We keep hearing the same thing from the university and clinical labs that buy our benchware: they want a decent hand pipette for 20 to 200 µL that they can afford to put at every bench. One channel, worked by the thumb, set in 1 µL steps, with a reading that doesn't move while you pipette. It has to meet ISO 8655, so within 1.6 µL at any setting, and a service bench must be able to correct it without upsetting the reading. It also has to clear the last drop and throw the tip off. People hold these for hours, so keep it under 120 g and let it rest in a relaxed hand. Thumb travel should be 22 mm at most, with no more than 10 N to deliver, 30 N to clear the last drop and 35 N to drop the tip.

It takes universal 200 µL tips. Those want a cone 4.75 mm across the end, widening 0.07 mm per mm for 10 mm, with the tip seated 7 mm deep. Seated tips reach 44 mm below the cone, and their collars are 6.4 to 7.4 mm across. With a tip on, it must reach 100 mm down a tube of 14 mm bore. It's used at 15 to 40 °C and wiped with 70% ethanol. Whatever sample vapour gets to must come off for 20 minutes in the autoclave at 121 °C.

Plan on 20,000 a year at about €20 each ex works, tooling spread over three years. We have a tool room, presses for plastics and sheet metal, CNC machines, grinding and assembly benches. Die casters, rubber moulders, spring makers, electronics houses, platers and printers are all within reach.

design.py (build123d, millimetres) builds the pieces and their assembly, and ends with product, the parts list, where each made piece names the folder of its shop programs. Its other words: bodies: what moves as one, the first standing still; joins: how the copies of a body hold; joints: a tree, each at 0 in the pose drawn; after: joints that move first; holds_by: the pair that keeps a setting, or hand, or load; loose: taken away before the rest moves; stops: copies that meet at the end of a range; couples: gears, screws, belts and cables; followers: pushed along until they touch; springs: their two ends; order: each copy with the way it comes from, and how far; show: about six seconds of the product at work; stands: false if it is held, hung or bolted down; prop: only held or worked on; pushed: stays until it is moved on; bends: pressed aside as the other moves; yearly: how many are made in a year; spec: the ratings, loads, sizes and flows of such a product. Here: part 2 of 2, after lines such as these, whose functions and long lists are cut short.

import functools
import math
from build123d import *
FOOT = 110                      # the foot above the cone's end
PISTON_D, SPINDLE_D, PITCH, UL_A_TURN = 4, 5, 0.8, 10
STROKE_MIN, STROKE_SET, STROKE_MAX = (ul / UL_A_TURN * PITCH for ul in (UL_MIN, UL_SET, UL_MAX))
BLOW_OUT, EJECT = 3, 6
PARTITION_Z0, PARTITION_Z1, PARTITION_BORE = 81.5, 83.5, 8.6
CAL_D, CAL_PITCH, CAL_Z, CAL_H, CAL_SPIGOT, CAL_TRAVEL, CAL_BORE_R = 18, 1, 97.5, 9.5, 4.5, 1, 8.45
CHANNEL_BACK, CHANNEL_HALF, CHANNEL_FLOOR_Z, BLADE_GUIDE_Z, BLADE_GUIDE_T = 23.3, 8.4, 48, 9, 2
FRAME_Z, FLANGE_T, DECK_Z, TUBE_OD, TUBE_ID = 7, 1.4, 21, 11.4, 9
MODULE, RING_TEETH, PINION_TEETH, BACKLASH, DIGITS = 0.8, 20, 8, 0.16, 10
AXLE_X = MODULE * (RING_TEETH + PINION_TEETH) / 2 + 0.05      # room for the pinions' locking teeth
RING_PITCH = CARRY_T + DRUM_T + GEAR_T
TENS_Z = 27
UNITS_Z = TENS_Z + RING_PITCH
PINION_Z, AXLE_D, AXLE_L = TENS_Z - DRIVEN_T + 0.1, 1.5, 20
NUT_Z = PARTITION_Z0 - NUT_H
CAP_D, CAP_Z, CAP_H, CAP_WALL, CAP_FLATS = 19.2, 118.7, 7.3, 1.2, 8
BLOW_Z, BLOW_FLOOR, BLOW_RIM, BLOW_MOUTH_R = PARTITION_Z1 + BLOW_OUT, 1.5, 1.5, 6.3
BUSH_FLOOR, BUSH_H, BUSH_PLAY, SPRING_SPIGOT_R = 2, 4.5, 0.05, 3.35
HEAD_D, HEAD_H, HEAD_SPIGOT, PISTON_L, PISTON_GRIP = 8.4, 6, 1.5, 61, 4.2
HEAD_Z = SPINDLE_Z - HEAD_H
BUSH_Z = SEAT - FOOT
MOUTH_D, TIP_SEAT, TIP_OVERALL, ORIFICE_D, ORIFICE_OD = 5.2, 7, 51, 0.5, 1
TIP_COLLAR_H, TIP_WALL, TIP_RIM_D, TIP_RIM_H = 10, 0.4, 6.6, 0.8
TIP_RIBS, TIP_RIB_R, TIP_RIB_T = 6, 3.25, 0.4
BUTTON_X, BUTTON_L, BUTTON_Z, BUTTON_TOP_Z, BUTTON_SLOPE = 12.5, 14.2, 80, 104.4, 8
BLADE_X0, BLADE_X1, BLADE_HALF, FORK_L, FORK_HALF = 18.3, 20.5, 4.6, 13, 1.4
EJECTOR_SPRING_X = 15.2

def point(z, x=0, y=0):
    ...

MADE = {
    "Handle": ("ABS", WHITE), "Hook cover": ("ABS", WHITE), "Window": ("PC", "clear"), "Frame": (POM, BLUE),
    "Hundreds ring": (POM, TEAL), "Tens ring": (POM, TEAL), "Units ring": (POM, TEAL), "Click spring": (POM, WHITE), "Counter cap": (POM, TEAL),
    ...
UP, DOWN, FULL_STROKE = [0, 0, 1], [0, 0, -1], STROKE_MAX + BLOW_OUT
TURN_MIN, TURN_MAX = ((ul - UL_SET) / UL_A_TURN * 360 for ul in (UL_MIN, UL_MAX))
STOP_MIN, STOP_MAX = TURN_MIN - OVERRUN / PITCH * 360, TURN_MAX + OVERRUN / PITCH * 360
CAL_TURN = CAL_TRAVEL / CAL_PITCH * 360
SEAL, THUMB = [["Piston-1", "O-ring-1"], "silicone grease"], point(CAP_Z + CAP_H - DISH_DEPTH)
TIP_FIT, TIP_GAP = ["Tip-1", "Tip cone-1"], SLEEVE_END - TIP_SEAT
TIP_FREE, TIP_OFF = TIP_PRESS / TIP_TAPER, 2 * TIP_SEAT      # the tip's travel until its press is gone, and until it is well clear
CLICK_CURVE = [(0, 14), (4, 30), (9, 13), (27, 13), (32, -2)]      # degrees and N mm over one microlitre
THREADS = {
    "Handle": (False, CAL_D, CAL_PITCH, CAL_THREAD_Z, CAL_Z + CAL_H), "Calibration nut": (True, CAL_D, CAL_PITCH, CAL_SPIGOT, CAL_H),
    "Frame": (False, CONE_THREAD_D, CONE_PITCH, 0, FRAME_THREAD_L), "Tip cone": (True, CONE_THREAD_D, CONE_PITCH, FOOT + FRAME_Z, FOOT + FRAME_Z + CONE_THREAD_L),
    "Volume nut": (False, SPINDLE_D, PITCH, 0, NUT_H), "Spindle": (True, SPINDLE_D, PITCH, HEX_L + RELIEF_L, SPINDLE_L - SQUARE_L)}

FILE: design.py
def threads(name):
    male, d, pitch, z0, z1 = THREADS[name]
    return [{"male": male, "d": d, "pitch": pitch, "from": [0, 0, z0], "to": [0, 0, z1]}]


def made(name):
    material, finish = MADE[name]
    piece = {"folder": name.lower().replace(" ", "_").replace("-", "_"), "material": material, "finish": finish}
    return piece | ({"threads": threads(name)} if name in THREADS else {}) | ({"flexible": True} if name == "Click spring" else {})


def act(name, joint, start, end, grip, at, by, curve, source="worked"):
    return {"act": name, "joint": joint, "from": start, "to": end, "grip": grip, "at": at, "hold": "Handle-1", "by": by, "curve": curve, "source": source}


def put(copy, way=UP, travel=40):
    return {"put": [copy], "from": way, "travel": travel}


product = {
    "name": "Adjustable single-channel micropipette, 20-200 µL",
    "yearly": 20000,
    "pieces": {name: made(name) for name in MADE} | {
        # The screw is bought with a polyamide locking patch
        "Pinion axle": {"bought": "ISO2338 1.5x20", "material": "stainless steel 304"}, "Knob screw": {"bought": "ISO4762 M2x8", "material": "stainless steel 304"},
        "O-ring": {"bought": "ORING 4x1.5", "material": "rubber FKM"}, "Friction ring": {"bought": "ORING 14x1.5", "material": "rubber EPDM"},
        "Tip": {"bought": "pipette tip 200 µL, universal", "material": "PP medical", "finish": "clear", "grams": 0.2, "prop": True}},
    # The piston only bears on the spindle, pressed by the return spring, and need not turn with it
    "bodies": {
        "handle": ["Handle-1"], "nut": ["Volume nut-1"], "spindle": ["Spindle-1", "Knob-1", "Knob screw-1", "Cap-1", "Piston-1", "Piston head-1"],
        "calibration nut": ["Calibration nut-1", "Friction ring-1"], "blow-out sleeve": ["Blow-out sleeve-1"], "ejector": ["Ejector pusher-1", "Ejector sleeve-1"],
        "units": ["Units ring-1"], "tens": ["Tens ring-1"], "hundreds": ["Hundreds ring-1"], "tens pinion": ["Carry pinion-1"], "hundreds pinion": ["Carry pinion-2"],
        "tip": ["Tip-1"]},
    "joins": [["Hook cover-1", "Handle-1", "glue"], ["Window-1", "Handle-1", "glue"], ["Frame-1", "Handle-1", "snap"],
              ["Cap-1", "Knob-1", "snap"], ["Piston head-1", "Piston-1", "overmould"], ["Ejector sleeve-1", "Ejector pusher-1", "snap"],
              ["Ejector pusher-1", "Handle-1", "snap"]],  # its hooks snap through the blade's guide; it still slides
    "joints": [
        # The stroke is that of 200 µL; at any setting it is the metering stroke and the blow-out
        {"name": "plunger", "type": "slide", "on": "handle", "moves": "nut", "at": point(NUT_Z), "axis": DOWN, "range": [0, FULL_STROKE], "after": {"volume": TURN_MAX}},
        {"name": "volume", "type": "screw", "on": "nut", "moves": "spindle", "at": point(NUT_Z), "axis": UP, "pitch": PITCH, "range": [STOP_MIN, STOP_MAX],
         "holds_by": ["Click spring-1", "Units ring-1"]},
        # Upward this is the useful range, with no stop: the nut screws right out once the knob is off
        {"name": "calibrate", "type": "screw", "on": "handle", "moves": "calibration nut", "at": point(CAL_Z), "axis": UP, "pitch": CAL_PITCH, "range": [-CAL_TURN, CAL_TURN],
         "holds_by": ["Friction ring-1", "Handle-1"]},
        # The sleeve rests under the nut but runs in the handle, so calibrating also changes its travel
        {"name": "blow-out", "type": "slide", "on": "calibration nut", "moves": "blow-out sleeve", "at": point(BLOW_Z), "axis": DOWN, "range": [0, BLOW_OUT]},
        {"name": "eject", "type": "slide", "on": "handle", "moves": "ejector", "at": point(BUTTON_Z, BLADE_X0), "axis": DOWN, "range": [0, EJECT]},
        {"name": "tip", "type": "slide", "on": "handle", "moves": "tip", "at": point(TIP_SEAT - FOOT), "axis": DOWN, "range": [0, TIP_OFF], "loose": True, "holds_by": TIP_FIT},
        *[{"name": name, "type": "hinge", "on": "handle", "moves": name, "at": point(z, x), "axis": UP} for name, z, x in (
            ("units", UNITS_Z, 0), ("tens", TENS_Z, 0), ("hundreds", DECK_Z, 0), ("tens pinion", PINION_Z + RING_PITCH, AXLE_X), ("hundreds pinion", PINION_Z, AXLE_X))]],
    "stops": [{"joint": "plunger", "at": 0, "between": ["Volume nut-1", "Handle-1"]}, {"joint": "plunger", "at": FULL_STROKE, "between": ["Knob-1", "Blow-out sleeve-1"]},
              {"joint": "blow-out", "at": 0, "between": ["Blow-out sleeve-1", "Calibration nut-1"]}, {"joint": "blow-out", "at": BLOW_OUT, "between": ["Blow-out sleeve-1", "Handle-1"]},
              {"joint": "volume", "at": STOP_MIN, "between": ["Knob-1", "Volume nut-1"]}, {"joint": "volume", "at": STOP_MAX, "between": ["Spindle-1", "Volume nut-1"]},
              {"joint": "calibrate", "at": -CAL_TURN, "between": ["Calibration nut-1", "Handle-1"]},
              {"joint": "eject", "at": 0, "between": ["Ejector pusher-1", "Handle-1"]}, {"joint": "eject", "at": EJECT, "between": ["Ejector pusher-1", "Handle-1"]}],
    "couples": [{"follows": "units", "drive": "volume", "ratio": 1, "between": ["Units ring-1", "Spindle-1"]},
                {"follows": "tens", "drive": "tens pinion", "ratio": -PINION_TEETH / RING_TEETH, "between": ["Tens ring-1", "Carry pinion-1"]},
                {"follows": "hundreds", "drive": "hundreds pinion", "ratio": -PINION_TEETH / RING_TEETH, "between": ["Hundreds ring-1", "Carry pinion-2"]}],
    "followers": [{"joint": "blow-out", "between": ["Blow-out sleeve-1", "Knob-1"], "toward": -1},
                  {"joint": "tip", "between": ["Tip-1", "Ejector sleeve-1"], "pushed": True},
                  {"joint": "tens pinion", "between": ["Carry pinion-1", "Units ring-1"], "pushed": True},
                  {"joint": "hundreds pinion", "between": ["Carry pinion-2", "Tens ring-1"], "pushed": True}],
    "bends": [["Click spring-1", "Units ring-1"]],
    "springs": [{"copy": "Return spring-1", "from": ["handle", point(BUSH_Z + BUSH_FLOOR)], "to": ["spindle", point(HEAD_Z)]},
                {"copy": "Blow-out spring-1", "from": ["handle", point(PARTITION_Z1)], "to": ["blow-out sleeve", point(CAL_Z - BLOW_RIM)]},
                {"copy": "Ejector spring-1", "from": ["handle", point(CHANNEL_FLOOR_Z, EJECTOR_SPRING_X)], "to": ["ejector", point(BUTTON_Z, EJECTOR_SPRING_X)]}],
    "order": [
        {"put": ["Handle-1"]}, put("Window-1", [0, -1, 0], 10), put("Hook cover-1", UP, 15),
        # The counter is timed at the upper stop: rings at 205, and the nut run down onto the spindle's hexagon
        {"group": "counter", "steps": [
            {"put": ["Frame-1"]}, put("Pinion axle-1", UP, 10), put("Hundreds ring-1"), put("Carry pinion-2"), put("Tens ring-1"), put("Carry pinion-1"),
            put("Units ring-1"), put("Click spring-1"), put("Counter cap-1"), put("Spindle-1"), put("Volume nut-1")]},
        put("@counter", DOWN, 100),
        # The head is moulded on, so the two arrive as one
        {"group": "piston", "steps": [{"put": ["Piston-1"]}, put("Piston head-1", UP, 10)]},
        {"group": "lower end", "steps": [{"put": ["Tip cone-1"]}, put("O-ring-1", UP, 50), put("Seal bush-1", UP, 50), put("Return spring-1", UP, 50), put("@piston", UP, 70)]},
        # From here on the return spring holds the spindle up for the knob
        put("@lower end", DOWN, 40), put("Blow-out spring-1"), put("Blow-out sleeve-1"),
        {"group": "first stop", "steps": [{"put": ["Calibration nut-1"]}, put("Friction ring-1", DOWN, 10)]},
        put("@first stop"), put("Knob-1"), put("Knob screw-1", UP, 50), put("Cap-1"),
        {"group": "button", "steps": [{"put": ["Ejector pusher-1"]}, put("Ejector spring-1", [-1, 0, 0], 10)]},
        put("@button", UP, 115), put("Ejector sleeve-1", DOWN, 125), put("Tip-1", DOWN, TIP_OFF)],
    "show": [{"move": {"volume": TURN_MAX}, "seconds": 2.2, "steady": True}, {"move": {"plunger": STROKE_MAX}, "seconds": 0.7}, {"move": {"plunger": 0}, "seconds": 0.8},
             {"move": {"plunger": STROKE_MAX}, "seconds": 0.6}, {"move": {"plunger": FULL_STROKE}, "seconds": 0.4}, {"move": {"plunger": 0}, "seconds": 0.6},
             {"move": {"eject": TIP_GAP}, "seconds": 0.2}, {"move": {"eject": EJECT}, "seconds": 0.8, "steady": True}, {"move": {"eject": 0, "tip": TIP_OFF}, "seconds": 0.3}],
    "stands": False,
    "spec": {
        "size": [60, 31, 236], "grams": 102, "mates": [["Tip cone-1", "tip cone 200"]],
        # Only splashes and vapour reach these; the lower end alone is autoclaved, and the handle is for 15 to 40 °C
        "wetted": ["Tip cone-1", "Piston-1", "O-ring-1", "Ejector sleeve-1"], "meets": ["water", "ethanol", "autoclave"], "range_c": [15, 121],
        "work": [{"drive": "plunger", "by": "finger", "out": "blow-out", "travel": BLOW_OUT}],
        # The passage has one mouth and ends at the piston's face
        "flows": [{"of": "air", "bar": 0.1, "in": point(1 - FOOT), "out": point(HEAD_Z + PISTON_GRIP - PISTON_L - 1), "bore": 2}],
        "loads": [{"on": "Tip cone-1", "newtons": 35, "way": UP, "at": point(-FOOT)}, {"joint": "plunger", "newtons": 35}, {"joint": "eject", "newtons": 30}],
        "acts": [
            act("volume dial", "volume", 0, 360, "Cap-1", point(CAP_Z + CAP_H / 2, CAP_D / 2), ["Click spring-1", *SEAL],
                [[k * 360 / DIGITS + angle, torque] for k in range(DIGITS) for angle, torque in CLICK_CURVE] + [[360, CLICK_CURVE[0][1]]]),
            # The hand holds the handle, and the rack pushes on the tip's ribs
            act("tip on", "tip", TIP_SEAT, 0, "Tip-1", point(TIP_SEAT - TIP_COLLAR_H - FOOT, TIP_RIB_R), [TIP_FIT], [[TIP_SEAT, 0], [TIP_FREE, 0], [0, 32]]),
            act("plunger first stop", "plunger", 0, STROKE_MAX, "Cap-1", THUMB, ["Return spring-1", *SEAL], [[0, 0], [0.1, 5.3], [STROKE_MAX, 7.7]]),
            act("plunger release to fill", "plunger", STROKE_MAX, 0, "Cap-1", THUMB, ["Return spring-1", *SEAL], [[STROKE_MAX, -6.3], [0, -3.9]]),
            act("plunger blow-out", "plunger", STROKE_MAX, FULL_STROKE, "Cap-1", THUMB, ["Return spring-1", "Blow-out spring-1", *SEAL],
                [[STROKE_MAX, 7.7], [STROKE_MAX + 0.1, 20.9], [FULL_STROKE, 24.3]]),
            act("tip eject", "eject", 0, EJECT, "Ejector pusher-1", point(BUTTON_TOP_Z - 1, BUTTON_X + BUTTON_L / 2), ["Ejector spring-1", TIP_FIT],
                [[0, 0], [0.1, 4.4], [TIP_GAP, 5.5], [TIP_GAP + 0.1, 28], [TIP_GAP + TIP_FREE, 5.8], [EJECT, 7.7]])]},
}
